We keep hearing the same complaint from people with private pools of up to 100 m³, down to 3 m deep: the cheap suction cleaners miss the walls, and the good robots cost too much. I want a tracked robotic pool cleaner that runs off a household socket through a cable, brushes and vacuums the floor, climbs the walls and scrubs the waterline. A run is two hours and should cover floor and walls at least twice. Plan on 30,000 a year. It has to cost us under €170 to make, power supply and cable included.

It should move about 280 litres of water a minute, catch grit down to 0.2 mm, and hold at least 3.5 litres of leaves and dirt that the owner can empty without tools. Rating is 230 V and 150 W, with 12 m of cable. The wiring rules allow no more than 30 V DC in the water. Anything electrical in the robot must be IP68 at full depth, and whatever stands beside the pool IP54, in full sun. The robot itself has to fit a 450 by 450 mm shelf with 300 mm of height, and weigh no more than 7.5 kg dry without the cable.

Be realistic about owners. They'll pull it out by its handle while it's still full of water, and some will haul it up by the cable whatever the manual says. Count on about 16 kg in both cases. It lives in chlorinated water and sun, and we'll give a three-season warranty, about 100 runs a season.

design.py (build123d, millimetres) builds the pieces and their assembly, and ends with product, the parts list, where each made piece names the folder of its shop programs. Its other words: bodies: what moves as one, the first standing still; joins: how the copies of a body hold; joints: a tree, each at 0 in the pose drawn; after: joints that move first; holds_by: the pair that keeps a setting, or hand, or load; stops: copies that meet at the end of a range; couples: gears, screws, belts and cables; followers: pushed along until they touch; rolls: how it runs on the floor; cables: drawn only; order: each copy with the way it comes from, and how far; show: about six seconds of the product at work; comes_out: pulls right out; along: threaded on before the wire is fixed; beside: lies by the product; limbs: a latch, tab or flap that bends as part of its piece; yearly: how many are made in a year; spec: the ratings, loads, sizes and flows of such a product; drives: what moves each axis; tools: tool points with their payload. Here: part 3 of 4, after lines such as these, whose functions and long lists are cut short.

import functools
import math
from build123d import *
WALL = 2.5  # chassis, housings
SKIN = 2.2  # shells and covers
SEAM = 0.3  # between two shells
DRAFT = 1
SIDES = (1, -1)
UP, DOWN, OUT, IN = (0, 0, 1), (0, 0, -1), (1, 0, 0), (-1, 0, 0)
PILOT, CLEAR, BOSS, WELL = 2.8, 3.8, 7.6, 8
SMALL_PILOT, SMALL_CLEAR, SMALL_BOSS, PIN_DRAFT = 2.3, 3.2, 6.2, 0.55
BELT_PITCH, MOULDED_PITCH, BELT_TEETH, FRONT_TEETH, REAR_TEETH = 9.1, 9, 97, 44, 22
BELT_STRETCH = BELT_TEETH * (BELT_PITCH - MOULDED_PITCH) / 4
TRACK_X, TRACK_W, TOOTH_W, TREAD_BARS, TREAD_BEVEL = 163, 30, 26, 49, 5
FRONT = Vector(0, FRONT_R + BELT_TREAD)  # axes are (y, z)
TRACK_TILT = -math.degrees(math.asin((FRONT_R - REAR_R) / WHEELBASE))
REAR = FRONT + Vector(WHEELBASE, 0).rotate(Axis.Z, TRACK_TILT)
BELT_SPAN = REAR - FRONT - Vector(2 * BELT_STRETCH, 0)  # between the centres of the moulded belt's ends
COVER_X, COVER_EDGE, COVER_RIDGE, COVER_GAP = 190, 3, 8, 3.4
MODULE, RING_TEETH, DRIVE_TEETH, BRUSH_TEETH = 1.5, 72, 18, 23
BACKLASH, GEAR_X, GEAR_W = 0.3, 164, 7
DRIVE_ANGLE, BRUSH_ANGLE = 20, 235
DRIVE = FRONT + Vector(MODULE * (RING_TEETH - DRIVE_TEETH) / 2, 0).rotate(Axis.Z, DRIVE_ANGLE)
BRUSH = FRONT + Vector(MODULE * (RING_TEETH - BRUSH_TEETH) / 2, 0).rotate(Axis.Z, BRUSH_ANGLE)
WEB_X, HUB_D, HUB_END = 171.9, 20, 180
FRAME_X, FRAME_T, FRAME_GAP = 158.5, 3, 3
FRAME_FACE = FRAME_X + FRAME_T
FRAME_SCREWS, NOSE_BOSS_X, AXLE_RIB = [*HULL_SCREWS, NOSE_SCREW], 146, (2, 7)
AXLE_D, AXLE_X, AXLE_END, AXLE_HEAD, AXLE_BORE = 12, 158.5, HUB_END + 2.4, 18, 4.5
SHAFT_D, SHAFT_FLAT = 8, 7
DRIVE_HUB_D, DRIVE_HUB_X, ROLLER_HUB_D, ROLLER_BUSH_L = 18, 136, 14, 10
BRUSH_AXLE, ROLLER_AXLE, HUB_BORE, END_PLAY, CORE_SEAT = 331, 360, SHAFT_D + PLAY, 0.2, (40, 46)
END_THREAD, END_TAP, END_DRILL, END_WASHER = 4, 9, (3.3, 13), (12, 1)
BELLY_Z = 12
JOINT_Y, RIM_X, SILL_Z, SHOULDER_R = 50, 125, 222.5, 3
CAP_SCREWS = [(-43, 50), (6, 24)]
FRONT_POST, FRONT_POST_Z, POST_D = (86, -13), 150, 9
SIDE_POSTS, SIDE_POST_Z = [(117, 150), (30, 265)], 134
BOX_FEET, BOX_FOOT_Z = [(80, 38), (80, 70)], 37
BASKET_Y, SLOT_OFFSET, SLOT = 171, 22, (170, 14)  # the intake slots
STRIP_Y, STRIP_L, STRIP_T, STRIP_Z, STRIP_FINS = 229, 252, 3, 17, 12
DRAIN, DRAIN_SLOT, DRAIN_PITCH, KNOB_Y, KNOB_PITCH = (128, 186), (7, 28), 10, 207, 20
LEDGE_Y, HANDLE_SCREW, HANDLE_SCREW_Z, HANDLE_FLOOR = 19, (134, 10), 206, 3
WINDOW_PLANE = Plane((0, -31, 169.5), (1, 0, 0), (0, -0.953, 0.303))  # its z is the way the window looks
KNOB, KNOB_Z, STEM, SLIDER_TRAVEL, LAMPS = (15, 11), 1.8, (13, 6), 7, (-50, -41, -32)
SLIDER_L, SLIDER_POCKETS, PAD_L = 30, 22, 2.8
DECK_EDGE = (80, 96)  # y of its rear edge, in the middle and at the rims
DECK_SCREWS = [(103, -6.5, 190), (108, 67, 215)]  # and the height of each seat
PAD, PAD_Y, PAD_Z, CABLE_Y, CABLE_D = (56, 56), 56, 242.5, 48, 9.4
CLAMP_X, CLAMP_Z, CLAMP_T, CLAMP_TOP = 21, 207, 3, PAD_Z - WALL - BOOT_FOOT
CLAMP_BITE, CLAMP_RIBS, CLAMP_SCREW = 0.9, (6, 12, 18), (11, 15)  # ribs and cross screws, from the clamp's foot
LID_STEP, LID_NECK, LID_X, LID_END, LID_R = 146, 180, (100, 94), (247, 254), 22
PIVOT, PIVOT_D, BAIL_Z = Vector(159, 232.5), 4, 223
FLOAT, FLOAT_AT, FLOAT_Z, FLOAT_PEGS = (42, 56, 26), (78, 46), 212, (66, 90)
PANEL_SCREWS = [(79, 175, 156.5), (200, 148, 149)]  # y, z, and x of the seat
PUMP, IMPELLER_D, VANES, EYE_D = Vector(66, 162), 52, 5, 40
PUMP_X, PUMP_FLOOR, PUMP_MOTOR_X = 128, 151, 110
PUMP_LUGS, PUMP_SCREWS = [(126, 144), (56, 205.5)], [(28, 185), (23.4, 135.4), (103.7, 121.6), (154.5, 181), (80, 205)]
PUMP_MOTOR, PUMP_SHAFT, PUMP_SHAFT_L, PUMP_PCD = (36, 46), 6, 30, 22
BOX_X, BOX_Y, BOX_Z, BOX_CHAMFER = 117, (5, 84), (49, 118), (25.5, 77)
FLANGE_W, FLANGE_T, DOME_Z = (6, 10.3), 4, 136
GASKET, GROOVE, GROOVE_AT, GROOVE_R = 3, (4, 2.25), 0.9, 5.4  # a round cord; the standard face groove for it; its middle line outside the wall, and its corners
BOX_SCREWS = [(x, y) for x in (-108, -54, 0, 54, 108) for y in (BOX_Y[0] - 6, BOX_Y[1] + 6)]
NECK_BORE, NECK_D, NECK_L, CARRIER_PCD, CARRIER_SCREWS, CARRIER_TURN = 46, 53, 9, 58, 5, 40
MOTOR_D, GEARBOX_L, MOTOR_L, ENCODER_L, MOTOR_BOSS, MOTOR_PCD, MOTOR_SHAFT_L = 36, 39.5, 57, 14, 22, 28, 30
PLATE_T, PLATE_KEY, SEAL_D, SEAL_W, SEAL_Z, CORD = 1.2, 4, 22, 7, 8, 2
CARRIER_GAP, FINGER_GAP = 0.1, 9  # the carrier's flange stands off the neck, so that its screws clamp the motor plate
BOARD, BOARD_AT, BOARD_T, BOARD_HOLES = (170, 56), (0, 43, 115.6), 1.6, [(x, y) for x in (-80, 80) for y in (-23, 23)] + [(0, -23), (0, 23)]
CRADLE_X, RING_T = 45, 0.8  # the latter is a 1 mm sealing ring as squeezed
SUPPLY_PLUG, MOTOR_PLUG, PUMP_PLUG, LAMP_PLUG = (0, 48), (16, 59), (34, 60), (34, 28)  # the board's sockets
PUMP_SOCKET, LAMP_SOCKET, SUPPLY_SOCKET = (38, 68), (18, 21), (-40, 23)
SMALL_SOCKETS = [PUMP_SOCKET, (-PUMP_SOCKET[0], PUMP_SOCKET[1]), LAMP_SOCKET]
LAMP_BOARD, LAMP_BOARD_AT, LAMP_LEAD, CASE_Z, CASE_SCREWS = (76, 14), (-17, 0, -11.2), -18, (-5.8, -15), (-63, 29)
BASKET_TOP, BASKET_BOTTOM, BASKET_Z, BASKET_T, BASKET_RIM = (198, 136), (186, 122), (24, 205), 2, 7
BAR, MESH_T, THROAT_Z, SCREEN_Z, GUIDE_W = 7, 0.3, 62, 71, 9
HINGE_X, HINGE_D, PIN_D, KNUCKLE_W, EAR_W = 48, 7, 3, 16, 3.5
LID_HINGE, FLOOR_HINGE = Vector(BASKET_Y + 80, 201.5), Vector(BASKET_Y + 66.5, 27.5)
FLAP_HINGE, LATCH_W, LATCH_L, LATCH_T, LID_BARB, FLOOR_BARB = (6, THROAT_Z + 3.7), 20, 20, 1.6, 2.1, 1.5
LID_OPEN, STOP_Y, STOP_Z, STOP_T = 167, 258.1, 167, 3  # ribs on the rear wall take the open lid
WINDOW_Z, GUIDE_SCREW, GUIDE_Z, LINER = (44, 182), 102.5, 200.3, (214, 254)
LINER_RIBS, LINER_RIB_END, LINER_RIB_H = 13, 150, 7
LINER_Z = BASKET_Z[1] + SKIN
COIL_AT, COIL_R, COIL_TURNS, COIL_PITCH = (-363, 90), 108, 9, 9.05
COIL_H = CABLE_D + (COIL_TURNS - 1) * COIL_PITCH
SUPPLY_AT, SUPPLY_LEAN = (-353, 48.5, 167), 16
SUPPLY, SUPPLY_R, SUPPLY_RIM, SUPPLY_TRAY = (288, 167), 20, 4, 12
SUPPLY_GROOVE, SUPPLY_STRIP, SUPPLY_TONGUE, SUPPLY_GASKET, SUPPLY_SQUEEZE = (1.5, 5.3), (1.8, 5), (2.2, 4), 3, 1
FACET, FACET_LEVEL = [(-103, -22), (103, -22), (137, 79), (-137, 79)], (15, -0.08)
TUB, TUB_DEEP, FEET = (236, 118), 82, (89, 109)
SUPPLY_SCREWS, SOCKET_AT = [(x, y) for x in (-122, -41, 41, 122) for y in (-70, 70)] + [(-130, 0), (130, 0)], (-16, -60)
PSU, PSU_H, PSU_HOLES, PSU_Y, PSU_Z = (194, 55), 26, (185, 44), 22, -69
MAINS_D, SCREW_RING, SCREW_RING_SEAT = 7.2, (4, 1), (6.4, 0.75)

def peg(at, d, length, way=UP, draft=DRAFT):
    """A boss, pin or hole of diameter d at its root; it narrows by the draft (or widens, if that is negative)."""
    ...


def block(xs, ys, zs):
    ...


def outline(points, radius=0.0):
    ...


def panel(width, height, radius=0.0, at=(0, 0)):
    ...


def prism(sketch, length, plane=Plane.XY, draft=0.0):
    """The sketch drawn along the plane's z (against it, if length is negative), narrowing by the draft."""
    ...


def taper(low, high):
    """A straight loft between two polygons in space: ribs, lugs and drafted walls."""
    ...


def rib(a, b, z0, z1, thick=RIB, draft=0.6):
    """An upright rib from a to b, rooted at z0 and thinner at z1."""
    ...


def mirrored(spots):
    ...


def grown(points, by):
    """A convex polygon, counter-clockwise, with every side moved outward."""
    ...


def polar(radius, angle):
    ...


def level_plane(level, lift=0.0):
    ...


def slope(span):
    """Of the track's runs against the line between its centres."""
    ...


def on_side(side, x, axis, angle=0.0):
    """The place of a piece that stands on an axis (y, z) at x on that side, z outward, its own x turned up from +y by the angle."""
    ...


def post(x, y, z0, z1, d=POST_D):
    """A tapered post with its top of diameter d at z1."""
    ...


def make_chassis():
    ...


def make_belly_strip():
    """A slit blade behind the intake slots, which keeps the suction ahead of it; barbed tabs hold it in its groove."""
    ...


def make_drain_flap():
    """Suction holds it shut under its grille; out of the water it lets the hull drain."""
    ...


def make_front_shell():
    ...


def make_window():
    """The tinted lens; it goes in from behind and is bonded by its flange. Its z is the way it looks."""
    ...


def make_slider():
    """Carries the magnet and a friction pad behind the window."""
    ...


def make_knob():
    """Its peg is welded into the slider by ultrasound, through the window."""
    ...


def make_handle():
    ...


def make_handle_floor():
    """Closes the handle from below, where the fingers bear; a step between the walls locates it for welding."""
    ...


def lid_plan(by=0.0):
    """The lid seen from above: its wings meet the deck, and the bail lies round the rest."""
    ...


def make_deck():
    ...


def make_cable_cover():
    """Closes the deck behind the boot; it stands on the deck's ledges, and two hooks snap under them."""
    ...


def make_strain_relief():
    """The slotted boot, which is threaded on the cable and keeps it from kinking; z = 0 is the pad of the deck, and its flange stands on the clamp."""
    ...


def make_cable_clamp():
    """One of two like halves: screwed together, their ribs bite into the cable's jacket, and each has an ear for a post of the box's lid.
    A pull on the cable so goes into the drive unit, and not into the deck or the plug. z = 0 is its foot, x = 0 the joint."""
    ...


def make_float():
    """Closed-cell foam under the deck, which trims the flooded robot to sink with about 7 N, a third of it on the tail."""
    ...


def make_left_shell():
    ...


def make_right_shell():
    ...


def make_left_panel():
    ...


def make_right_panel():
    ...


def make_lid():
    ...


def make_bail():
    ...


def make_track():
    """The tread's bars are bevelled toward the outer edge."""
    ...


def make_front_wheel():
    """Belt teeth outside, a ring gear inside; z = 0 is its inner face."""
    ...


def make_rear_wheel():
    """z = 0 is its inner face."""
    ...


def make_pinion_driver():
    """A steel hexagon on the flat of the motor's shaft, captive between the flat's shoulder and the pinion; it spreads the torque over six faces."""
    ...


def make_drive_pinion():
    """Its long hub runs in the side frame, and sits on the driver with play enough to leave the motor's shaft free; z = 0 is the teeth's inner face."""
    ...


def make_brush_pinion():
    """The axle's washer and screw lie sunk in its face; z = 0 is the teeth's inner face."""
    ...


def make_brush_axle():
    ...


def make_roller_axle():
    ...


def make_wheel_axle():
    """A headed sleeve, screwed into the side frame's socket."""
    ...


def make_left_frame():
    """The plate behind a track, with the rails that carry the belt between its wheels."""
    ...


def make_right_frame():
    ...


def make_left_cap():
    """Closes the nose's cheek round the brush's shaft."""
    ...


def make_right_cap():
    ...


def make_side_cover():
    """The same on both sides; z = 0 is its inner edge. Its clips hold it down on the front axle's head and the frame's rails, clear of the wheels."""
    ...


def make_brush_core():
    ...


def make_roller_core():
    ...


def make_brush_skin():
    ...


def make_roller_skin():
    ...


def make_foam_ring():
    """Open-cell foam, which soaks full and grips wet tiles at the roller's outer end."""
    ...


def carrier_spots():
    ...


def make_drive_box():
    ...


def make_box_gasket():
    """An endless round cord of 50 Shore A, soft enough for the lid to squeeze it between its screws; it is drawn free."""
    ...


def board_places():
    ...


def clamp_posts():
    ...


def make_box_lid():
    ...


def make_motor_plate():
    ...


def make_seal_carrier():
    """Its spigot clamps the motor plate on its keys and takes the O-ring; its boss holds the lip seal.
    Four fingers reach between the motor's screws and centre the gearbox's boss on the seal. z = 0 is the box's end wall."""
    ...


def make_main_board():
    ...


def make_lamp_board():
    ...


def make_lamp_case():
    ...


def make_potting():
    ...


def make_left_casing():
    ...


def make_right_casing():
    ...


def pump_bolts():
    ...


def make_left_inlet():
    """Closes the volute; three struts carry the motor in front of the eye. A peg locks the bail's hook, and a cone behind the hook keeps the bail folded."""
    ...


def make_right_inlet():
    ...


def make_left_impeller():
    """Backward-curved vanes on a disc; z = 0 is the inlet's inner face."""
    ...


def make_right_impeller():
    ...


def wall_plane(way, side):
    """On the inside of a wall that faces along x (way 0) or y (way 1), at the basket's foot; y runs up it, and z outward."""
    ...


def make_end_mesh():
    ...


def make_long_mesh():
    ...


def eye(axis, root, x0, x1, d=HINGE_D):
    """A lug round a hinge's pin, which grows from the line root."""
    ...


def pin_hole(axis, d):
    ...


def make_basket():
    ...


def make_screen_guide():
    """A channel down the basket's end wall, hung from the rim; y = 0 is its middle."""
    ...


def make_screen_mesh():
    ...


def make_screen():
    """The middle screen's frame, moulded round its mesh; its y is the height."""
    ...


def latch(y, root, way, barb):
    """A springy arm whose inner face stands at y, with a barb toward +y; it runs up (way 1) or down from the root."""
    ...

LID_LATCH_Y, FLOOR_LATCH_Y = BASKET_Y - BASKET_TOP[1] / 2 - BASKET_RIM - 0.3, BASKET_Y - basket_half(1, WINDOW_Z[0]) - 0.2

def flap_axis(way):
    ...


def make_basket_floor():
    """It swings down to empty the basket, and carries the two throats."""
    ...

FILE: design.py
def make_inlet_flap():
    """The flow lifts it; being heavier than water, it sinks back on its throat; the origin is on its hinge, and it lies toward -y."""
    under, reach = THROAT_Z - FLAP_HINGE[1], SLOT_OFFSET - FLAP_HINGE[0] + SLOT[1] / 2 + 3
    with BuildPart() as flap:
        add(prism(panel(SLOT[0] + 6, reach - 5, 2, (0, -(reach + 5) / 2)), 1.6, Plane.XY.offset(under)))
        add([rib((-SLOT[0] / 2, y), (SLOT[0] / 2, y), under + 1, under + 4, 1.2) for y in (-9, 3 - reach)])
        add([rib((x, -9), (x, 3 - reach), under + 1, under + 4, 1.2) for x in (-84, -48, -16, 16, 48, 84)])
        heel = [(-6, under), (0, under), (2.2, -2.2), (3, 0), (2.2, 2.2), (0.6, 5.4), (-0.6, 5.4), (-3, 1), (-6, under + 1.6)]  # its tip stops the flap short of upright
        add([taper(*([(side * HINGE_X + end * (KNUCKLE_W / 2 - (z - under) * 0.012), y, z) for y, z in heel] for end in SIDES)) for side in SIDES])
        add(pin_hole(Vector(0, 0), PIN_D + 0.25), mode=Mode.SUBTRACT)
    return flap.part


def make_lid_liner():
    """Welded under the lid's walls, all along the front too; it closes the basket, and carries the hinges and the latch."""
    width, back = LINER
    with BuildSketch() as plan:
        add(panel(width, back - DECK_EDGE[0] + 20, 10, (0, (DECK_EDGE[0] - 20 + back) / 2)))
        add(lid_plan() + panel(width, back, 0, (0, LID_STEP + back / 2 - 10)), mode=Mode.INTERSECT)
    with BuildPart() as liner:
        add(prism(plan.sketch, SKIN, Plane.XY.offset(BASKET_Z[1])))
        add([rib((side * LINER_RIBS, DECK_EDGE[0] + SKIN + 1.2), (side * LINER_RIBS, LINER_RIB_END), LINER_Z - 0.5, LINER_Z + LINER_RIB_H)
             for side in SIDES])  # they stiffen the latch's root
        add(prism(lid_plan(-SKIN - 0.3) - lid_plan(-SKIN - 1.8), 2, Plane.XY.offset(LINER_Z)) & block((-110, 110), (LID_STEP + 6, back), (LINER_Z, LINER_Z + 2)))  # locates the lid
        add([eye(LID_HINGE, [(LID_HINGE.X - 3.2, LINER_Z - 1), (LID_HINGE.X + 3, LINER_Z - 1)], side * HINGE_X - KNUCKLE_W / 2, side * HINGE_X + KNUCKLE_W / 2,
                 HINGE_D - 1) for side in SIDES])
        add(pin_hole(LID_HINGE, PIN_D + 0.25), mode=Mode.SUBTRACT)
        add(block((-LATCH_W / 2, LATCH_W / 2), (LID_LATCH_Y - 0.12, LID_LATCH_Y + 2.6), (BASKET_Z[1], LINER_Z)), mode=Mode.SUBTRACT)
        add(latch(LID_LATCH_Y, BASKET_Z[1], -1, LID_BARB))
    return liner.part


# ---- Supply box: x across, y up its face, z out of it ----


def supply_plan(by=0.0):
    return panel(SUPPLY[0] - 2 * by, SUPPLY[1] - 2 * by, SUPPLY_R - by)


def supply_hood(by=0.0):
    facet = level_plane(FACET_LEVEL, -by) * outline(grown(FACET, -by / 2), 16 - by / 2)
    rims = [Pos(0, 0, -SUPPLY_RIM - bool(by)) * supply_plan(by * 1.6), Pos(0, 0, -by * 0.7) * supply_plan(by * 1.6 + 0.15)]
    return Solid.make_loft([shape.face().outer_wire() for shape in (*rims, facet)], ruled=True)


def supply_band(insets, z0, z1, draft=0.0):
    """A ring along the rim, which narrows from z0 to z1 by the draft."""
    return prism(supply_plan(insets[0]), z1 - z0, Plane.XY.offset(z0), draft) - prism(supply_plan(insets[1]), z1 - z0, Plane.XY.offset(z0), -draft)


def make_supply_cover():
    seat = WALL - SUPPLY_TRAY
    with BuildPart() as room:
        add(supply_hood(WALL))
        add([peg((x, y, seat), BOSS, 30, UP, -DRAFT) for x, y in SUPPLY_SCREWS], mode=Mode.SUBTRACT)
    with BuildPart() as cover:
        add(supply_hood())
        add([peg((x, y, seat), BOSS, 6, UP, -DRAFT) for x, y in SUPPLY_SCREWS])
        add(room.part, mode=Mode.SUBTRACT)
        add(supply_band(SUPPLY_TONGUE, -SUPPLY_RIM, seat + SUPPLY_GASKET - SUPPLY_SQUEEZE, DRAFT))
        add([peg((x, y, seat), PILOT + 0.1, 16.5 if y > 0 else 9.5 if y else 12.5, UP, PIN_DRAFT) for x, y in SUPPLY_SCREWS], mode=Mode.SUBTRACT)
    return cover.part


def make_supply_gasket():
    with BuildPart() as gasket:
        with BuildSketch():
            add(supply_plan(SUPPLY_STRIP[0]))
            add(supply_plan(SUPPLY_STRIP[1]), mode=Mode.SUBTRACT)
        extrude(amount=SUPPLY_GASKET)
    return gasket.part


def supply_tub(by=0.0):
    """A shallow tray, and behind it the tub for the power supply."""
    top = -SUPPLY_RIM - SEAM
    tray = prism(supply_plan(by * 2.8), -(SUPPLY_TRAY + top - by + bool(by)), Plane.XY.offset(top + bool(by)), DRAFT)
    return tray + prism(panel(TUB[0] - 2 * by, TUB[1] - 2 * by, 12 - by), -(TUB_DEEP - by - 8), Plane.XY.offset(-8), DRAFT)


def socket_plane(side):
    """On the tub's end walls: the robot's socket to the right, the mains lead's gland to the left."""
    lean = math.tan(math.radians(DRAFT))
    return Plane((side * (TUB[0] / 2 + (SOCKET_AT[1] + 8) * lean), *SOCKET_AT), (0, 1, 0), (side, 0, -lean))


def psu_places():
    return [(i * PSU_HOLES[0] / 2, PSU_Y + j * PSU_HOLES[1] / 2, PSU_Z) for i in SIDES for j in SIDES]


def make_supply_base():
    lean = math.radians(SUPPLY_LEAN)

    def sole(z):  # the feet's edge, which is level when the box stands
        return (COIL_H - SUPPLY_AT[2] - z * math.sin(lean)) / math.cos(lean)

    foot = [(0.4 - SUPPLY[1] / 2, -SUPPLY_TRAY + 1), (sole(-20), -20), (sole(-TUB_DEEP), -TUB_DEEP), (4 - TUB[1] / 2, -TUB_DEEP), (4 - TUB[1] / 2, -SUPPLY_TRAY + 1)]
    with BuildPart() as base:
        add(supply_tub())
        add([taper(*([(side * x + way * (1.7 + z * 0.0095), y, z) for y, z in foot] for way in SIDES)) for x in FEET for side in SIDES])
        add([supply_tub(WALL), supply_band(SUPPLY_GROOVE, -SUPPLY_RIM, WALL - SUPPLY_TRAY, DRAFT)], mode=Mode.SUBTRACT)
        add([post(x, y, 1 - TUB_DEEP, z, SMALL_BOSS) for x, y, z in psu_places()])
        add([peg(at, SMALL_PILOT, 10, DOWN, 0) for at in psu_places()] + [peg((x, y, -SUPPLY_TRAY), CLEAR, WALL, UP, 0) for x, y in SUPPLY_SCREWS], mode=Mode.SUBTRACT)
        add([peg((x, y, WALL - SUPPLY_TRAY), *SCREW_RING_SEAT, DOWN, 0) for x, y in SUPPLY_SCREWS], mode=Mode.SUBTRACT)  # the screws lie inside the gasket: each has an O-ring
        add([socket_plane(side).location * peg((0, 0, -4), 16.2, 6, UP, 0) for side in SIDES], mode=Mode.SUBTRACT)
    return base.part


def make_cable_coil():
    """The floating cable's 12 m, as it lies wound in two layers."""
    with BuildPart() as coil:
        with BuildSketch(Plane.XZ):
            with Locations(*[(COIL_R - layer * COIL_PITCH, CABLE_D / 2 + turn * COIL_PITCH) for layer in (0, 1) for turn in range(COIL_TURNS)]):
                Circle(CABLE_D / 2)
            with Locations((COIL_R - COIL_PITCH / 2, COIL_H / 2)):
                Rectangle(COIL_PITCH, COIL_H - CABLE_D)
        revolve(axis=Axis.Z)
    return coil.part


# ---- Bought parts ----


def turned(*points):
    with BuildPart() as part:
        with BuildSketch(Plane.XZ):
            Polygon(*points, align=None)
        revolve(axis=Axis.Z)
    return part.part


@functools.cache
def make_screw(d, length, tapping=True):
    """Pan head with a cross recess."""
    head, high = (0.945 * d, 0.83 * d) if tapping else (0.935 * d, 0.8 * d)
    point = [(0.1 * d, -length), (d / 2, 0.8 * d - length)] if tapping else [(0.38 * d, -length), (d / 2, 0.12 * d - length)]
    with BuildPart() as screw:
        add(turned((0, -length), *point, (d / 2, 0), (head, 0), (head, 0.5 * high), (0.62 * head, high), (0, high)))
        with Locations((0, 0, high)):
            with PolarLocations(0, 2, 0, 180):
                Box(d, 0.22 * d, 0.9 * high, mode=Mode.SUBTRACT)
    return screw.part


@functools.cache
def make_pin(d, length):
    with BuildPart() as pin:
        Cylinder(d / 2, length, align=(Align.CENTER, Align.CENTER, Align.MIN))
        chamfer(pin.edges().filter_by(GeomType.CIRCLE), d / 10)
    return pin.part


@functools.cache
def make_bush(bore, length, flange):
    return turned((bore / 2, 1), (flange / 2, 1), (flange / 2, 0), (bore / 2 + 1, 0), (bore / 2 + 1, 1.8 - length), (bore / 2 + 0.55, 1 - length), (bore / 2, 1 - length))


def make_end_washer():
    return turned((2.15, 0), (END_WASHER[0] / 2, 0), (END_WASHER[0] / 2, END_WASHER[1]), (2.15, END_WASHER[1]))


def make_gearbox():
    with BuildPart() as gearbox:
        add(turned((SHAFT_D / 2 + 0.1, 2.5), (MOTOR_BOSS / 2, 2.5), (MOTOR_BOSS / 2, 0), (MOTOR_D / 2, 0), (MOTOR_D / 2, -GEARBOX_L), (0, -GEARBOX_L), (0, -7),
                   (SHAFT_D / 2 + 0.1, -7)))
        with PolarLocations(MOTOR_PCD / 2, 4, 45):
            Cylinder(1.5, 14, mode=Mode.SUBTRACT)
    return gearbox.part


def make_track_motor():
    can, end, r = -GEARBOX_L - MOTOR_L, -GEARBOX_L - MOTOR_L - ENCODER_L, MOTOR_D / 2 - 0.1
    return turned((0, -GEARBOX_L), (r, -GEARBOX_L), (r, can + 1), (r - 1, can), (r - 2, can), (r - 2, end), (0, end))


def make_motor_shaft():
    with BuildPart() as shaft:
        add(turned((0, -7), (SHAFT_D / 2, -7), (SHAFT_D / 2, MOTOR_SHAFT_L - 1.5), (SHAFT_D / 2 - 0.7, MOTOR_SHAFT_L), (0, MOTOR_SHAFT_L)))
        add(block((SHAFT_FLAT - SHAFT_D / 2, SHAFT_D), (-SHAFT_D, SHAFT_D), (DRIVE_HUB_X - BOX_X - 0.3, MOTOR_SHAFT_L)), mode=Mode.SUBTRACT)
    return shaft.part


def make_lip_seal():
    r, h, w = SHAFT_D / 2, (SEAL_D - SHAFT_D) / 2, SEAL_W
    case = [(0.93, 0), (1, 0.1), (1, 0.9), (0.93, 1), (0.76, 1), (0.72, 0.95), (0.72, 0.28)]
    lip = [(0.3, 0.28), (0.25, 0.42), (0.3, 0.56), (0.41, 0.66), (0.3, 0.76), (0.36, 0.88), (0.23, 0.95), (-0.02, 0.72), (0.205, 0.28), (0.22, 0)]
    return turned(*[(r + a * h, b * w) for a, b in case], *[(r + a * w, b * w) for a, b in lip])


@functools.cache
def make_o_ring(bore, cord):
    with BuildPart() as o_ring:
        Torus((bore + cord) / 2, cord / 2)
    return o_ring.part


def make_pump_stator():
    """Potted windings round a flooded bore, with a graphite bearing at each end."""
    (d, length), bore = PUMP_MOTOR, PUMP_SHAFT / 2 + 0.03
    with BuildPart() as stator:
        add(turned((bore, 2), (6, 2), (6, 0), (d / 2, 0), (d / 2, 2 - length), (d / 2 - 2, -length), (0, -length), (0, 2.5 - length), (bore, 2.5 - length),
                   (bore, 8 - length), (10, 8 - length), (10, -9), (bore, -9)))
        with Locations(*pump_bolts()):
            Cylinder(1.5, 14, mode=Mode.SUBTRACT)
    return stator.part


def make_pump_rotor():
    length, r = PUMP_MOTOR[1], PUMP_SHAFT / 2
    with BuildPart() as rotor:
        add(turned((0, 3 - length), (r, 3 - length), (r, 8.2 - length), (9.5, 8.2 - length), (9.5, -9.2), (r, -9.2), (r, PUMP_SHAFT_L), (1.5, PUMP_SHAFT_L),
                   (1.5, PUMP_SHAFT_L - 8), (0, PUMP_SHAFT_L - 8)))
        add(block((r - 0.6, 2 * r), (-r, r), (PUMP_SHAFT_L - 15, PUMP_SHAFT_L)), mode=Mode.SUBTRACT)
    return rotor.part


def hexagon(across, z0, z1):
    with BuildPart() as nut:
        with BuildSketch(Plane.XY.offset(z0)):
            RegularPolygon(across / 2, 6, major_radius=False)
        extrude(amount=z1 - z0)
    return nut.part


@functools.cache
def make_gland(d, cable):
    """Body and dome nut, tightened on its cable."""
    across, high = d + 3, d + 9
    with BuildPart() as gland:
        add(turned((0, -8), (d / 2, -8), (d / 2, 6), (across / 2 - 0.3, 6), (across / 2 - 0.3, 0.75 * high), (cable / 2 + 1.5, high), (0, high)))
        add([hexagon(across, RING_T, 5), hexagon(across, 6, 0.64 * high)])
        Cylinder(cable / 2, 3 * high, mode=Mode.SUBTRACT)
    return gland.part


@functools.cache
def make_gland_ring(d):
    return turned((d / 2, -0.1), (d / 2 + 1.5, -0.1), (d / 2 + 1.5, 0.9), (d / 2, 0.9))


@functools.cache
def make_gland_nut(d):
    with BuildPart() as nut:
        add(hexagon(d + 6, -WALL - 5, -WALL))
        Cylinder(d / 2, 30, mode=Mode.SUBTRACT)
    return nut.part


def make_power_supply():
    """Potted in an aluminium case, with a covered terminal block at each end."""
    length, width = PSU
    with BuildPart() as supply:
        with BuildSketch():
            Rectangle(*PSU)
            with GridLocations(*PSU_HOLES, 2, 2):
                Circle(1.7, mode=Mode.SUBTRACT)
        extrude(amount=BOARD_T)
        add([block((14 - length / 2, length / 2 - 14), (-width / 2, width / 2), (BOARD_T, PSU_H)), block((1 - length / 2, length / 2 - 1), (-14, 14), (BOARD_T, 15))])
    return supply.part


@functools.cache
def make_socket(d=16):
    r = d / 2
    return turned((0, -9), (r, -9), (r, 0), (r + 3, 0), (r + 3, 2.5), (r - 0.5, 2.5), (r - 0.5, 9), (r - 2.5, 9), (r - 2.5, 2), (0, 2))


def plug_body(*tail, d=16):
    """Insert and locking ring."""
    r = d / 2
    return turned((0, 2.2), (r - 2.6, 2.2), (r - 2.6, 9), (r - 0.5, 9), (r - 0.5, 3), (r + 2.5, 3), (r + 2.5, 12), (r, 13), (r, 1.5 * d), *tail)


@functools.cache
def make_lead_plug():
    return plug_body((3.5, 28), (0, 28), d=12)


def make_straight_plug():
    return plug_body((5.5, 38), (0, 38))


def make_angled_plug():
    with BuildPart() as plug:
        add(plug_body((6, 26), (0, 26)))
        add(peg((0, 0, 19), 13, 20, (0, 1, 0), 3))
    return plug.part


def make_mains_plug():
    """CEE 7/17, for a double-insulated appliance."""
    with BuildPart() as plug:
        add(turned((0, 0), (18.3, 0), (18.3, 18), (14, 24), (9, 42), (5.5, 44), (5, 62), (0, 62)))
        add([peg((side * 9.5, 0, 0), 4.8, 19, DOWN, 0) for side in SIDES])
    return plug.part

# ---- Assembly ----


def at(spot, way=UP):
    """The place of a screw, pin or gland that stands on a spot, with its z that way."""
    return Plane(spot, z_dir=way).location


def meshed(direction, teeth):
    """The angle at which a pinion's teeth lie in the gaps of the front wheel's ring."""
    return direction - (direction - TRACK_TILT) * RING_TEETH / teeth


def both(piece, x, axis, angle=0.0):
    return [on_side(side, x, axis, angle) * piece for side in SIDES]


def pins_on(axis):
    return [at((side * HINGE_X - 12, axis.X, axis.Y), OUT) * make_pin(PIN_D, 24) for side in SIDES]


DRIVE_TURN, BRUSH_TURN = meshed(DRIVE_ANGLE, DRIVE_TEETH), meshed(BRUSH_ANGLE, BRUSH_TEETH)
REAR_TURN = TRACK_TILT + 6.5 * 360 / REAR_TEETH  # the belt has a gap at its tail, and two rows of fins bear on the floor
WINDOW_AT = WINDOW_PLANE.location
SLIDER_AT = WINDOW_AT * Pos(SLIDER_TRAVEL / 2, 0, 0)  # at OFF
SUPPLY_PLACE = Location(SUPPLY_AT, (90 - SUPPLY_LEAN, 0, 0))
SOCKET_PLACE, MAINS_PLACE = (SUPPLY_PLACE * socket_plane(side).location for side in SIDES)
BOX_ENTRY, ON_RING = Pos(*SUPPLY_SOCKET, DOME_Z), Pos(0, 0, RING_T)
BOARD_FACE = BOARD_AT[2] - BOARD_T
MAINS_PLUG_AT = Vector(COIL_AT[0] - 110, COIL_AT[1] + 230, 18.3)
CLAMP_HALVES = [Location((0, CABLE_Y, CLAMP_Z), turn) for turn in (0, 180)]

if __name__ == "__main__":
    screw, long_screw, small_screw = make_screw(3.5, 9.5), make_screw(3.5, 13), make_screw(2.9, 9.5)
    drain_flap, floating, guide, inlet_flap, end_mesh, long_mesh = make_drain_flap(), make_float(), make_screen_guide(), make_inlet_flap(), make_end_mesh(), make_long_mesh()
    small_bush, axles = make_bush(ROLLER_HUB_D, ROLLER_BUSH_L, 22), ((BRUSH, BRUSH_AXLE), (REAR, ROLLER_AXLE))
    gland_places = [Pos(x, y, DOME_Z) for x, y in SMALL_SOCKETS]
    clamp, entries = make_cable_clamp(), [BOX_ENTRY, SOCKET_PLACE, MAINS_PLACE]
    assembly = Compound(children=[
        Location() * make_chassis(),  # Chassis-1
        Pos(0, STRIP_Y, 0) * make_belly_strip(),  # Belly strip-1
        *[Pos(x, y, BELLY_Z) * drain_flap for x, y in mirrored([DRAIN])],  # Drain flap
        Location() * make_drive_box(),  # Drive box-1
        Pos(0, 0, BOX_Z[1] - GROOVE[1] / 2) * make_box_gasket(),  # Box gasket-1
        Location() * make_box_lid(),  # Box lid-1
        *[at((x, y, BOX_Z[1] + 3)) * long_screw for x, y in BOX_SCREWS],  # Box screw
        *[at((x, y, BOX_FOOT_Z - WALL), DOWN) * long_screw for x, y in mirrored(BOX_FEET)],  # Foot screw
        Location(BOARD_AT, (0, 180, 0)) * make_main_board(),  # Main board-1
        *[at((x, y, BOARD_FACE), DOWN) * small_screw for x, y in board_places()],  # Board screw
        *[place * ON_RING * make_socket(12) for place in gland_places[:2]],  # Pump socket
        gland_places[2] * ON_RING * make_socket(12),  # Lamp socket-1
        *[place * ON_RING * make_lead_plug() for place in gland_places[:2]],  # Pump plug
        gland_places[2] * ON_RING * make_lead_plug(),  # Lamp plug-1
        *[place * make_gland_ring(12) for place in gland_places],  # Gland ring
        *[place * make_gland_nut(12) for place in gland_places],  # Gland nut
        *[place * ON_RING * make_socket() for place in entries[:2]],  # Socket
        MAINS_PLACE * make_gland(16, MAINS_D),  # Large gland-1
        *[place * make_gland_ring(16) for place in entries],  # Large gland ring
        *[place * make_gland_nut(16) for place in entries],  # Large gland nut
        BOX_ENTRY * ON_RING * make_straight_plug(),  # Straight plug-1
        *both(make_gearbox(), BOX_X, DRIVE),  # Gearbox
        *both(make_track_motor(), BOX_X, DRIVE),  # Track motor
        *both(make_motor_shaft(), BOX_X, DRIVE, DRIVE_TURN),  # Motor shaft
        *both(make_motor_plate(), BOX_X, DRIVE),  # Motor plate
        *[on_side(side, BOX_X + PLATE_T, DRIVE, 45 + 90 * k) * Pos(MOTOR_PCD / 2, 0) * make_screw(3, 6, False) for side in SIDES for k in range(4)],  # Motor screw
        *both(make_seal_carrier(), BOX_X, DRIVE, CARRIER_TURN),  # Seal carrier
        *both(make_lip_seal(), BOX_X + SEAL_Z, DRIVE),  # Lip seal
        *both(make_o_ring(NECK_BORE, CORD), BOX_X + NECK_L - 0.675 * CORD, DRIVE),  # O-ring
        *[on_side(side, BOX_X + NECK_L + CARRIER_GAP + WALL, DRIVE + Vector(spot)) * small_screw for side in SIDES for spot in carrier_spots()],  # Carrier screw
        Location() * make_left_frame(),  # Left frame-1
        Location() * make_right_frame(),  # Right frame-1
        *[on_side(side, x + 2, (y, z)) * long_screw for side in SIDES for y, z, x, _ in FRAME_SCREWS],  # Frame screw
        Location() * make_left_cap(),  # Left cap-1
        Location() * make_right_cap(),  # Right cap-1
        *[on_side(side, FRAME_FACE, spot) * make_screw(2.9, 13) for side in SIDES for spot in CAP_SCREWS],  # Cap screw
        *[on_side(side, FRAME_FACE, axis) * small_bush for axis in (BRUSH, REAR) for side in SIDES],  # Shaft bush
        *both(make_bush(DRIVE_HUB_D, 12, 26), FRAME_FACE, DRIVE),  # Pinion bush
        *both(make_pinion_driver(), DRIVE_HUB_X, DRIVE, DRIVE_TURN),  # Pinion driver
        *both(make_drive_pinion(), GEAR_X, DRIVE, DRIVE_TURN),  # Drive pinion
        *both(make_brush_pinion(), GEAR_X, BRUSH, BRUSH_TURN),  # Brush pinion
        *both(make_brush_core(), 0, BRUSH, BRUSH_TURN),  # Brush core
        *both(make_brush_skin(), 0, BRUSH, BRUSH_TURN),  # Brush skin
        *both(make_roller_core(), 0, REAR, REAR_TURN),  # Roller core
        *both(make_roller_skin(), 0, REAR, REAR_TURN),  # Roller skin
        *both(make_foam_ring(), 0, REAR, REAR_TURN),  # Foam ring
        on_side(1, -BRUSH_AXLE / 2, BRUSH) * make_brush_axle(),  # Brush axle-1
        on_side(1, -ROLLER_AXLE / 2, REAR) * make_roller_axle(),  # Roller axle-1
        *[washer for axis, length in axles for washer in both(make_end_washer(), length / 2, axis)],  # End washer
        *[end for axis, length in axles for end in both(make_screw(END_THREAD, 8, False), length / 2 + END_WASHER[1], axis)],  # End screw
        *both(make_front_wheel(), GEAR_X, FRONT, TRACK_TILT),  # Front wheel
        *both(Rot(180, 0, 0) * make_bush(AXLE_D, 15, 20), GEAR_X + 1, FRONT),  # Wheel bush
        *both(make_wheel_axle(), AXLE_X, FRONT),  # Wheel axle
        *both(make_screw(4.2, 38), AXLE_END, FRONT),  # Axle screw
        *both(make_rear_wheel(), GEAR_X, REAR, REAR_TURN),  # Rear wheel
        *both(make_track(), TRACK_X, FRONT + Vector(BELT_STRETCH, 0), slope(BELT_SPAN.length)),  # Track
        *both(make_side_cover(), COVER_X, FRONT, TRACK_TILT),  # Side cover
        Location() * make_left_shell(),  # Left shell-1
        Location() * make_right_shell(),  # Right shell-1
        *[at((x, y, SIDE_POST_Z + SKIN)) * long_screw for x, y in mirrored(SIDE_POSTS)],  # Shell screw
        Location() * make_left_panel(),  # Left panel-1
        Location() * make_right_panel(),  # Right panel-1
        *[at((side * (x - WALL), y, z), (-side, 0, 0)) * small_screw for side in SIDES for y, z, x in PANEL_SCREWS],  # Panel screw
        Location() * make_left_casing(),  # Left casing-1
        Location() * make_right_casing(),  # Right casing-1
        *[at((side * PUMP_X, y, z), (-side, 0, 0)) * make_screw(3.5, 32) for side in SIDES for y, z in PUMP_LUGS],  # Casing screw
        Location() * make_left_inlet(),  # Left inlet-1
        Location() * make_right_inlet(),  # Right inlet-1
        *[at((side * (PUMP_X - WALL), y, z), (-side, 0, 0)) * make_screw(2.9, 13) for side in SIDES for y, z in PUMP_SCREWS],  # Inlet screw
        *both(make_pump_stator(), PUMP_MOTOR_X, PUMP),  # Pump stator
        *both(make_pump_rotor(), PUMP_MOTOR_X, PUMP),  # Pump rotor
        *[on_side(side, PUMP_MOTOR_X + WALL, PUMP + Vector(spot)) * make_screw(3, 8, False) for side in SIDES for spot in pump_bolts()],  # Pump screw
        on_side(1, PUMP_X, PUMP) * make_left_impeller(),  # Left impeller-1
        on_side(-1, PUMP_X, PUMP) * make_right_impeller(),  # Right impeller-1
        *both(make_screw(3, 8, False), PUMP_MOTOR_X + PUMP_SHAFT_L + WALL, PUMP),  # Impeller screw
        Location() * make_front_shell(),  # Front shell-1
        *[at((x, y, FRONT_POST_Z + WALL)) * long_screw for x, y in mirrored([FRONT_POST])],  # Front screw
        WINDOW_AT * make_window(),  # Window-1
        SLIDER_AT * make_slider(),  # Slider-1
        SLIDER_AT * make_knob(),  # Knob-1
        SLIDER_AT * Pos(SLIDER_POCKETS / 2, 0, CASE_Z[0] + 0.3) * make_pin(4, 2),  # Magnet-1
        SLIDER_AT * Pos(-SLIDER_POCKETS / 2, 0, CASE_Z[0] + 2.3 - PAD_L) * make_pin(4, PAD_L),  # Friction pad-1
        WINDOW_AT * make_lamp_case(),  # Lamp case-1
        WINDOW_AT * Location(LAMP_BOARD_AT) * make_lamp_board(),  # Lamp board-1
        WINDOW_AT * make_potting(),  # Potting-1
        *[WINDOW_AT * at((x, 0, CASE_Z[1]), DOWN) * small_screw for x in CASE_SCREWS],  # Case screw
        Location() * make_handle(),  # Handle-1
        Location() * make_handle_floor(),  # Handle floor-1
        *[at((x, y, HANDLE_SCREW_Z - WALL), DOWN) * long_screw for x, y in mirrored([HANDLE_SCREW])],  # Handle screw
        Location() * make_deck(),  # Deck-1
        *[at((x, y, z + SKIN)) * long_screw for x, y, z in mirrored(DECK_SCREWS)],  # Deck screw
        Pos(0, CABLE_Y, PAD_Z) * make_strain_relief(),  # Strain relief-1
        Location() * make_cable_cover(),  # Cable cover-1
        *[place * clamp for place in CLAMP_HALVES],  # Cable clamp
        *[place * at((CLAMP_T, -CLAMP_SCREW[0], CLAMP_SCREW[1]), OUT) * long_screw for place in CLAMP_HALVES],  # Clamp screw
        *[at((x, y, CLAMP_Z + CLAMP_T)) * long_screw for x, y in clamp_posts()],  # Post screw
        *[Pos(x, y, FLOAT_Z) * floating for x, y in mirrored([FLOAT_AT])],  # Float
        Location() * make_basket(),  # Basket-1
        *[wall_plane(0, side).location * end_mesh for side in SIDES],  # End mesh
        *[wall_plane(1, side).location * long_mesh for side in SIDES],  # Long mesh
        *[Location((0, BASKET_Y, 0), turn) * guide for turn in (0, 180)],  # Screen guide
        *[at((side * GUIDE_SCREW, BASKET_Y, GUIDE_Z + 2)) * small_screw for side in SIDES],  # Guide screw
        Location((0, BASKET_Y, 0), (90, 0, 0)) * make_screen(),  # Screen-1
        Location((0, BASKET_Y + MESH_T / 2, 0), (90, 0, 0)) * make_screen_mesh(),  # Screen mesh-1
        Location() * make_basket_floor(),  # Basket floor-1
        *[Location((0, flap_axis(way).X, flap_axis(way).Y), 90 + 90 * way) * inlet_flap for way in (-1, 1)],  # Inlet flap
        Location() * make_lid_liner(),  # Lid liner-1
        Location() * make_lid(),  # Lid-1
        Location() * make_bail(),  # Bail-1
        *[pin for axis in (LID_HINGE, FLOOR_HINGE, flap_axis(-1), flap_axis(1)) for pin in pins_on(axis)],  # Hinge pin
        *both(make_pin(PIVOT_D, 30), RIM_X - 30.8, PIVOT),  # Bail pin
        Location(COIL_AT) * make_cable_coil(),  # Cable coil-1
        SUPPLY_PLACE * make_supply_base(),  # Supply base-1
        SUPPLY_PLACE * Pos(0, 0, WALL - SUPPLY_TRAY) * make_supply_gasket(),  # Supply gasket-1
        *[SUPPLY_PLACE * Pos(x, y, WALL - SUPPLY_TRAY - SCREW_RING_SEAT[1] / 2) * make_o_ring(*SCREW_RING) for x, y in SUPPLY_SCREWS],  # Screw ring
        SUPPLY_PLACE * make_supply_cover(),  # Supply cover-1
        *[SUPPLY_PLACE * at((x, y, -SUPPLY_TRAY), DOWN) * screw for x, y in SUPPLY_SCREWS],  # Supply screw
        SUPPLY_PLACE * Pos(0, PSU_Y, PSU_Z) * make_power_supply(),  # Power supply-1
        *[SUPPLY_PLACE * at((x, y, z + BOARD_T)) * small_screw for x, y, z in psu_places()],  # Power supply screw
        SOCKET_PLACE * ON_RING * Rot(0, 0, -90) * make_angled_plug(),  # Angled plug-1
        at(MAINS_PLUG_AT, OUT) * make_mains_plug(),  # Mains plug-1
    ])


# ---- Product ----

WHITE, GREY, LIGHT_GREY, BLACK = "#f1f2f0 plastic", "#b1b5b8 plastic", "#cfcdca plastic", "#202124 plastic"
MADE = {  # material, finish, and the pieces that are made of it
    ("ASA", WHITE): ["Chassis", "Left frame", "Right frame", "Left cap", "Right cap", "Side cover", "Left shell", "Right shell", "Front shell", "Handle", "Handle floor",
                     "Deck", "Cable cover", "Lid", "Lid liner", "Bail"],
    ("ASA", GREY): ["Left panel", "Right panel"],
    ("ABS", "#55585b plastic"): ["Left casing", "Right casing", "Left inlet", "Right inlet"],
    ("ABS", LIGHT_GREY): ["Brush core", "Roller core"],
    ("PC", BLACK): ["Drive box", "Box lid"],
    ("PC", "#8e9396 plastic"): ["Window"],
    ("PC", "clear"): ["Lamp case"],
    ("PC-ABS V0", "#a9adb0 plastic"): ["Supply cover"],
    ("PC-ABS V0", WHITE): ["Supply base"],
    ("PP", WHITE): ["Basket", "Basket floor", "Screen", "Screen guide"],
    ("acetal (POM)", WHITE): ["Front wheel", "Rear wheel", "Drive pinion", "Brush pinion", "Inlet flap"],
    ("acetal (POM)", GREY): ["Slider", "Knob"],
    ("PA6-GF30", BLACK): ["Seal carrier", "Left impeller", "Right impeller", "Cable clamp"],
    ("TPU", "#d9d7d4 plastic"): ["Track"],
    ("TPU", WHITE): ["Strain relief"],
    ("TPE", "#bdbbb8 plastic"): ["Brush skin", "Roller skin", "Belly strip"],
    ("rubber EPDM", "black rubber"): ["Drain flap", "Box gasket"],
    ("foam", "black rubber"): ["Supply gasket"],
    ("foam", "#b9b7b4 plastic"): ["Foam ring", "Float"],
    ("fabric", "#e9e9e4 plastic"): ["End mesh", "Long mesh", "Screen mesh"],  # woven polyester, 150 micrometres
    ("stainless steel 316", "stainless steel"): ["Brush axle", "Roller axle", "Wheel axle"],
    ("sintered stainless steel", "stainless steel"): ["Pinion driver"],
    ("galvanised steel DX51D", "zinc steel"): ["Motor plate"],
    ("FR4", "green"): ["Main board", "Lamp board"],
}
STANDARD = {  # all in stainless steel A4
    "TAPPING 3.5x13": ["Box screw", "Foot screw", "Frame screw", "Shell screw", "Front screw", "Handle screw", "Deck screw", "Clamp screw", "Post screw"],
    "TAPPING 3.5x9.5": ["Supply screw"],
    "TAPPING 3.5x32": ["Casing screw"],
    "TAPPING 2.9x9.5": ["Board screw", "Carrier screw", "Panel screw", "Case screw", "Guide screw", "Power supply screw"],
    "TAPPING 2.9x13": ["Cap screw", "Inlet screw"],
    "TAPPING 4.2x38": ["Axle screw"],
    "ISO7045 M3x6": ["Motor screw"],  # the M3 and M4 screws come with a locking patch, which is not drawn
    "ISO7045 M3x8": ["Pump screw", "Impeller screw"],
    "ISO7045 M4x8": ["End screw"],
}
AXLE_ENDS = {"Brush": (1, 2), "Roller": (3, 4)}  # the numbers of each axle's washers and screws
GEARMOTOR = "planetary gear motor 36 mm, 24 V, 110 rpm, 0.9 N m, encoder, 30 mm stainless shaft"
PUMP_DRIVE = "flooded brushless pump motor 36 mm, potted, IP68, 24 V, 46 W, 2200 rpm, 0.16 N m"


def bought(name, material, finish, grams, threads=()):
    return {"bought": name, "material": material, "finish": finish, "grams": grams, **({"threads": list(threads)} if threads else {})}


def thread(male, d, pitch, spot, z0, z1):
    return {"male": male, "d": d, "pitch": pitch, "from": [*spot, z0], "to": [*spot, z1]}


def ring_and_nut(name, d):
    return {f"{name} ring": bought(f"flat sealing ring M{d}, 1 mm", "rubber EPDM", "black rubber", 0.1),
            f"{name} nut": bought(f"nylon locknut M{d} x 1.5", "pa6", "light grey", 1, [thread(False, d, 1.5, (0, 0), -WALL, -WALL - 5)])}


def panel_socket(d, rating, grams):
    return bought(f"waterproof panel socket M{d}, {rating}, IP68, with potted leads", "pa6", "black plastic", grams,
                  [thread(True, d, 1.5, (0, 0), 0, -9), thread(True, d - 1, 1, (0, 0), 3, 9)])


def plain_bush(size, flange, grams):
    return bought(f"flanged plain bush {size}, flange {flange}, plastic, for use under water", "filled acetal (POM) with solid lubricant", "dark grey plastic", grams)


def grooved_pin(size, grams):
    """Its three grooves, which bite into the plastic, are not drawn"""
    return bought(f"grooved pin ISO 8745 {size}, A4", "stainless steel 316", "stainless steel", grams)


def cable_plug(shape, grams, d=16, rating="2 pins, 10 A"):
    return bought(f"waterproof {shape} cable plug, {rating}, IP68, keyed, with threaded locking ring, moulded on its lead", "pa6", "black plastic", grams,
                  [thread(False, d - 1, 1, (0, 0), 3, 9)])


def c(name, *numbers):
    """Copies of a piece, by their numbers."""
    return [f"{name}-{number}" for number in numbers or (1,)]


def every(name, count):
    return c(name, *range(1, count + 1))


def on(side, name, count=1):
    """That side's copies of a piece of which each side has count."""
    first = 1 if side > 0 else count + 1
    return c(name, *range(first, first + count))


def hand(side):
    return "Left" if side > 0 else "Right"


def put(copies, way=None, travel=30, **more):
    return {"put": copies, **({"from": list(way), "travel": travel} if way else {}), **more}


def group(name, *steps):
    return {"group": name, "steps": list(steps)}


def hinge(name, moves, axis, parent="chassis", x=0, **more):
    return {"name": name, "type": "hinge", "on": parent, "moves": moves, "at": [x, axis.X, axis.Y], "axis": list(OUT), **more}


def side_bodies(side):
    # Each axle floats in its two hubs; it is listed with the left one
    name = hand(side).lower()
    brush_axle, roller_axle = ((c(f"{axle} axle") + c("End washer", *ends) + c("End screw", *ends)) * (side > 0) for axle, ends in AXLE_ENDS.items())
    return {f"{name} front wheel": on(side, "Front wheel") + on(side, "Wheel bush"),
            f"{name} motor shaft": on(side, "Motor shaft") + on(side, "Pinion driver") + on(side, "Drive pinion"),
            f"{name} brush": on(side, "Brush pinion") + on(side, "Brush core") + on(side, "Brush skin") + brush_axle,
            f"{name} rear wheel": on(side, "Rear wheel") + on(side, "Roller core") + on(side, "Roller skin") + on(side, "Foam ring") + roller_axle,
            f"{name} impeller": on(side, "Pump rotor") + c(f"{hand(side)} impeller") + on(side, "Impeller screw")}


def side_joints(side):
    name = hand(side).lower()
    return [hinge(f"{name} {joint}", f"{name} {body}", axis, x=side * x) for joint, body, axis, x in (
        ("track", "front wheel", FRONT, WEB_X), ("motor", "motor shaft", DRIVE, FRAME_X), ("brush", "brush", BRUSH, FRAME_X), ("roller", "rear wheel", REAR, FRAME_X),
            ("pump", "impeller", PUMP, PUMP_MOTOR_X))]


def side_couples(side):
    name, wheel = hand(side).lower(), on(side, "Front wheel")
    return [{"follows": f"{name} motor", "drive": f"{name} track", "ratio": RING_TEETH / DRIVE_TEETH, "between": on(side, "Drive pinion") + wheel},
            {"follows": f"{name} brush", "drive": f"{name} track", "ratio": RING_TEETH / BRUSH_TEETH, "between": on(side, "Brush pinion") + wheel},
            {"follows": f"{name} roller", "drive": f"{name} track", "ratio": FRONT_TEETH / REAR_TEETH, "between": on(side, "Rear wheel") + wheel, "belt": on(side, "Track")[0]}]


def side_joins(side):
    # Bushes are a light press: their flanges lie captive behind the wheels and pinions.
    # Skins and foam rings are stretched over keyed cores, and the floats over their pegs
    frame, rear = c(f"{hand(side)} frame"), 3 if side > 0 else 4
    pressed = [on(side, "Shaft bush") + frame, c("Shaft bush", rear) + frame, on(side, "Pinion bush") + frame, on(side, "Wheel bush") + on(side, "Front wheel"),
               on(side, "Lip seal") + on(side, "Seal carrier"),
               on(side, "Brush skin") + on(side, "Brush core"), on(side, "Roller skin") + on(side, "Roller core"), on(side, "Foam ring") + on(side, "Roller core"),
               on(side, "Bail pin") + c("Bail"), on(side, "Float") + c("Deck")]
    return [[*pair, "press"] for pair in pressed] + [[*on(side, "Side cover"), *frame, "snap"], [*on(side, "Drain flap"), "Chassis-1", "snap"]]


def side_steps(side, stage):
    out, inward, name, rear = (side, 0, 0), (-side, 0, 0), hand(side), 3 if side > 0 else 4

    def one(piece, count=1):
        return on(side, piece, count)

    def fitted(title, way, travel, *steps):
        return [group(f"{name} {title}", *steps), put([f"@{name} {title}"], way, travel)]

    if stage == "motor":
        return [*fitted("motor", out, 130, put(one("Gearbox") + one("Track motor") + one("Motor shaft")), put(one("Motor plate"), out, 35), put(one("Motor screw", 4), out)),
                *fitted("carrier", out, 35, put(one("Seal carrier")), put(one("Lip seal"), out), put(one("O-ring"), inward)), put(one("Carrier screw", CARRIER_SCREWS), out),
                put(one("Pinion driver"), out)]
    if stage == "frame":
        return [*fitted("frame", out, 60, put(c(f"{name} frame")), put(one("Shaft bush") + c("Shaft bush", rear) + one("Pinion bush"), out), put(c(f"{name} cap"), inward),
                        put(one("Cap screw", 2), out)),
                put(one("Frame screw", len(FRAME_SCREWS)), out), put(one("Drive pinion") + one("Brush pinion") + one("Rear wheel"), out, 70)]
    if stage == "track":
        return [*fitted("front wheel", out, 35, put(one("Front wheel")), put(one("Wheel bush"), inward)),
                put(one("Wheel axle"), out, 35), put(one("Axle screw"), out, 50), put(one("Track"), out, 40), put(one("Side cover"), out, 35)]
    pump = fitted("impeller", inward, 35, put(c(f"{name} inlet")), put(one("Pump stator") + one("Pump rotor"), inward, 40), put(one("Pump screw", 3), out),
                  put(c(f"{name} impeller"), out), put(one("Impeller screw"), out))
    return [*fitted("side", UP, 140, put(c(f"{name} shell")), put(c(f"{name} panel"), out, 180), put(one("Panel screw", 2), inward), put(c(f"{name} casing"), inward, 160),
                    put(one("Casing screw", 2), inward, 40),
                    *pump, put(one("Inlet screw", len(PUMP_SCREWS)), inward)), put(c("Shell screw", *((1, 3) if side > 0 else (2, 4))), UP, 120)]


def sides(make, *more):
    return [item for side in SIDES for item in make(side, *more)]


def cable(d, finish, *points):
    return {"d": d, "finish": finish, "through": [["chassis", list(spot), list(way)] for spot, way in points]}


def motor_lead(side, shift, d, finish):
    """From a track motor's end in a loop along the rear wall, long enough to plug it in while the lid lies turned over beside the box, and up into its socket."""
    x, out, back = side * MOTOR_PLUG[0] - shift, (side, 0, 0), (-side, 0, 0)
    return cable(d, finish, ((side * (BOX_X - GEARBOX_L - MOTOR_L - 7), DRIVE.X + 15, DRIVE.Y + shift), (0, 1, 0)), ((side * 32, 66, DRIVE.Y + shift), out),
                 ((side * 88, 64, 72 + shift), out), ((side * 102, 68 + shift, 84 + shift), UP), ((side * 88, 71, 96 + shift), back), ((side * 36, 71, 88 + shift), back),
                 ((x, MOTOR_PLUG[1], BOARD_FACE - 10), UP), ((x, MOTOR_PLUG[1], BOARD_FACE), UP))


def socket_lead(d, finish, socket, shift, edge, plug):
    """From a socket's tail over the main board's back, round its edge at (x, y), and up into the board's socket."""
    (x, y), (edge_x, edge_y), (plug_x, plug_y), way = socket, edge, plug, math.copysign(1, edge[1] - BOARD_AT[1])
    over = [(((x + edge_x) / 2 + shift, (y + edge_y) / 2, BOARD_AT[2] + 5), (edge_x - x, edge_y - y, 0))] * (abs(edge_y - y) > 20)
    low = BOARD_FACE - (24 if way > 0 else 11)
    return cable(d, finish, ((x + shift, y, DOME_Z + RING_T - 9), DOWN), *over, ((edge_x + shift, edge_y, BOARD_FACE - 2), DOWN),
                 (((edge_x + plug_x) / 2 + shift, (edge_y + plug_y) / 2, low), (plug_x - edge_x, plug_y - edge_y, 0)),
                 ((plug_x + shift, plug_y, low + 8), UP), ((plug_x + shift, plug_y, BOARD_FACE), UP))


def pump_lead(side):
    """From a pump motor's end in a loop, which leaves slack for plugging in, and down into its plug."""
    x, y = side * PUMP_SOCKET[0], PUMP_SOCKET[1]
    return cable(5, "black rubber", ((side * (PUMP_MOTOR_X - PUMP_MOTOR[1]), PUMP.X - 10, PUMP.Y), (-side, 0, 0)), ((side * 37, 35, PUMP.Y + 6), (-0.4 * side, -0.8, 1)),
                 ((side * 34, 45, PUMP.Y + 46), (0.1 * side, 1, 0.1)), ((x, y, LEAD_TOP + 16), DOWN), ((x, y, LEAD_TOP), DOWN))


def placed(place, spot, way):
    origin = (place * Location(spot)).position
    return origin, (place * Location(Vector(spot) + Vector(way))).position - origin


LOOK, FACE = list(WINDOW_PLANE.z_dir), placed(SUPPLY_PLACE, (0, 0, 0), UP)[1]
BEHIND, SOCKET_WAY, MAINS_WAY = [-v for v in LOOK], placed(SOCKET_PLACE, (0, 0, 0), UP)[1], placed(MAINS_PLACE, (0, 0, 0), UP)[1]
LEAD_TOP = DOME_Z + RING_T + 27
LIFT, CLEAR_LIFT, FLOOR_OPEN, FLAP_OPEN, LATCH_OPEN, RUN = 240, 380, 199, 62, 5.7, 270
BASKET_OUT = {"bail": 90, "basket": CLEAR_LIFT}

product = {
    "name": "Tracked robotic pool cleaner",
    "yearly": 30000,
    "pieces": {
        **{name: {"folder": name.lower().replace(" ", "_"), "material": material, "finish": finish} for (material, finish), names in MADE.items() for name in names},
        **{name: {"bought": standard, "material": "stainless steel 316", "finish": "stainless steel"} for standard, names in STANDARD.items() for name in names},
        **ring_and_nut("Gland", 12), **ring_and_nut("Large gland", 16),  # the sockets have these rings and nuts too
        "Large gland": bought(f"IP68 dome gland M16 x 1.5 with an 8 mm thread, polyamide, tightened on a {MAINS_D} mm lead", "pa6", "light grey", 6,
                              [thread(True, 16, 1.5, (0, 0), 0, -8)]),
        "Gearbox": bought(GEARMOTOR, "steel and zinc", "steel", 182, [thread(False, 3, 0.5, polar(MOTOR_PCD / 2, 45 + 90 * k), 0, -7) for k in range(4)]),
        "Track motor": bought(GEARMOTOR, "zinc steel", "grey zinc steel", 227),
        "Motor shaft": bought(GEARMOTOR, "stainless steel 316", "stainless steel", 14),
        "Pump stator": bought(PUMP_DRIVE, "epoxy", "black plastic", 150, [thread(False, 3, 0.5, spot, 0, -7) for spot in pump_bolts()]),
        "Pump rotor": bought(PUMP_DRIVE, "stainless steel 316", "stainless steel", 60, [thread(False, 3, 0.5, (0, 0), PUMP_SHAFT_L, PUMP_SHAFT_L - 8)]),
        "Lip seal": bought("rotary shaft seal 8 x 22 x 7, type A, nbr, stainless spring", "rubber NBR", "black rubber", 5.1),
        "O-ring": {"bought": f"ORING {NECK_BORE}x{CORD}", "material": "rubber EPDM"},
        "Screw ring": {"bought": "ORING {}x{}".format(*SCREW_RING), "material": "rubber EPDM"},
        "Hinge pin": grooved_pin("3 x 24", 1.3), "Bail pin": grooved_pin("4 x 30", 2.9),
        "Shaft bush": plain_bush("14 x 16 x 10", 22, 0.9), "Pinion bush": plain_bush("18 x 20 x 12", 26, 1.4), "Wheel bush": plain_bush("12 x 14 x 15", 20, 1.1),
        "End washer": bought("large washer ISO 7093 M4, 4.3 x 12 x 1, A4", "stainless steel 316", "stainless steel", 0.8),
        "Magnet": {"bought": "MAGNET 4x2"},
        "Friction pad": bought("rubber bumper 4 x 2.8", "rubber EPDM", "black rubber", 0.04),
        "Potting": bought("polyurethane potting resin", "polyurethane", "black plastic", 20),
        "Cable coil": bought("floating pool cable 2 x 1.5 mm2, 12 m, foamed jacket, coiled", "foamed polyethylene", "#b9b7b4 plastic", 790),
        # At the robot's 130 W it loses 8 W and warms the shut box by 14 K; it gives that load up to 65 C, so in the sun too
        "Power supply": bought("fanless potted power supply in an aluminium case, class II, 230 V to 24 V SELV, 8.4 A, 200 W, 94 % efficient, fused, "
                               "with current limit and thermal cut-out", "aluminium", "aluminium", 470),
        "Socket": panel_socket(16, "2 pins, 10 A", 6), "Pump socket": panel_socket(12, "3 pins, 5 A", 4), "Lamp socket": panel_socket(12, "6 pins, 2 A", 4),
        "Pump plug": cable_plug("straight", 5, 12, "3 pins, 5 A"), "Lamp plug": cable_plug("straight", 5, 12, "6 pins, 2 A"),
        "Straight plug": cable_plug("straight", 11), "Angled plug": cable_plug("angled", 12),
        "Mains plug": bought("European mains plug CEE 7/17, 10 A, moulded on its cord", "pvc", "black plastic", 55),
    },
    "bodies": {
        "chassis": [], **side_bodies(1), **side_bodies(-1),
        "slider": ["Slider-1", "Knob-1", "Magnet-1", "Friction pad-1"],
        "basket": ["Basket-1", *every("End mesh", 2), *every("Long mesh", 2), *every("Screen guide", 2), *every("Guide screw", 2), *every("Hinge pin", 4)],
        "screen": ["Screen-1", "Screen mesh-1"],
        "basket floor": ["Basket floor-1", *c("Hinge pin", 5, 6, 7, 8)],
        "front flap": ["Inlet flap-1"], "rear flap": ["Inlet flap-2"],
        "lid": ["Lid-1", "Lid liner-1"],
        "bail": ["Bail-1", *every("Bail pin", 2)],
    },
    "joins": [
        *sides(side_joins), ["Belly strip-1", "Chassis-1", "snap"], ["Cable cover-1", "Deck-1", "snap"],
        ["Window-1", "Front shell-1", "glue"], ["Handle floor-1", "Handle-1", "weld"],
        ["Lid liner-1", "Lid-1", "weld"], ["Knob-1", "Slider-1", "weld"],
        *[[copy, "Slider-1", "press"] for copy in ("Magnet-1", "Friction pad-1")], ["Potting-1", "Lamp case-1", "glue"], ["Potting-1", "Lamp board-1", "glue"],
        *[[copy, "Basket-1", "overmould"] for copy in every("End mesh", 2) + every("Long mesh", 2)], ["Screen mesh-1", "Screen-1", "overmould"],
        *[[copy, "Basket-1", "press"] for copy in every("Hinge pin", 4)], *[[copy, "Basket floor-1", "press"] for copy in c("Hinge pin", 5, 6, 7, 8)],
        ["Supply base-1", "Cable coil-1", "rests"],
    ],
    "joints": [
        *sides(side_joints),
        {"name": "mode switch", "type": "slide", "on": "chassis", "moves": "slider", "at": list(SLIDER_AT.position), "axis": list(IN), "range": [0, SLIDER_TRAVEL],
         "holds_by": ["Friction pad-1", "Lamp case-1"]},
        {"name": "basket", "type": "slide", "on": "chassis", "moves": "basket", "at": [0, BASKET_Y, BASKET_Z[0]], "axis": list(UP), "range": [0, CLEAR_LIFT],
         "comes_out": True, "holds_by": "hand", "after": {"bail": 90}},  # seated, it is locked by the folded bail's hooks
        hinge("lid", "lid", LID_HINGE, "basket", range=[-LID_OPEN, 0], after={**BASKET_OUT, "lid latch": -LATCH_OPEN}, holds_by=["Lid liner-1", "Basket-1"]),
        hinge("bail", "bail", PIVOT, "lid", range=[0, 90], holds_by=["Bail-1", "Left inlet-1"]),
        {"name": "screen", "type": "slide", "on": "basket", "moves": "screen", "at": [0, BASKET_Y, SCREEN_Z], "axis": list(UP), "range": [0, 150], "comes_out": True,
         "holds_by": "hand", "after": {**BASKET_OUT, "lid latch": -LATCH_OPEN, "lid": -100}},
        hinge("basket floor", "basket floor", FLOOR_HINGE, "basket", range=[0, FLOOR_OPEN], after={**BASKET_OUT, "floor latch": 5}, holds_by=["Basket floor-1", "Basket-1"]),
        hinge("front flap", "front flap", flap_axis(-1), "basket floor", range=[-FLAP_OPEN, 0], holds_by="load"),
        hinge("rear flap", "rear flap", flap_axis(1), "basket floor", range=[0, FLAP_OPEN], holds_by="load"),
    ],
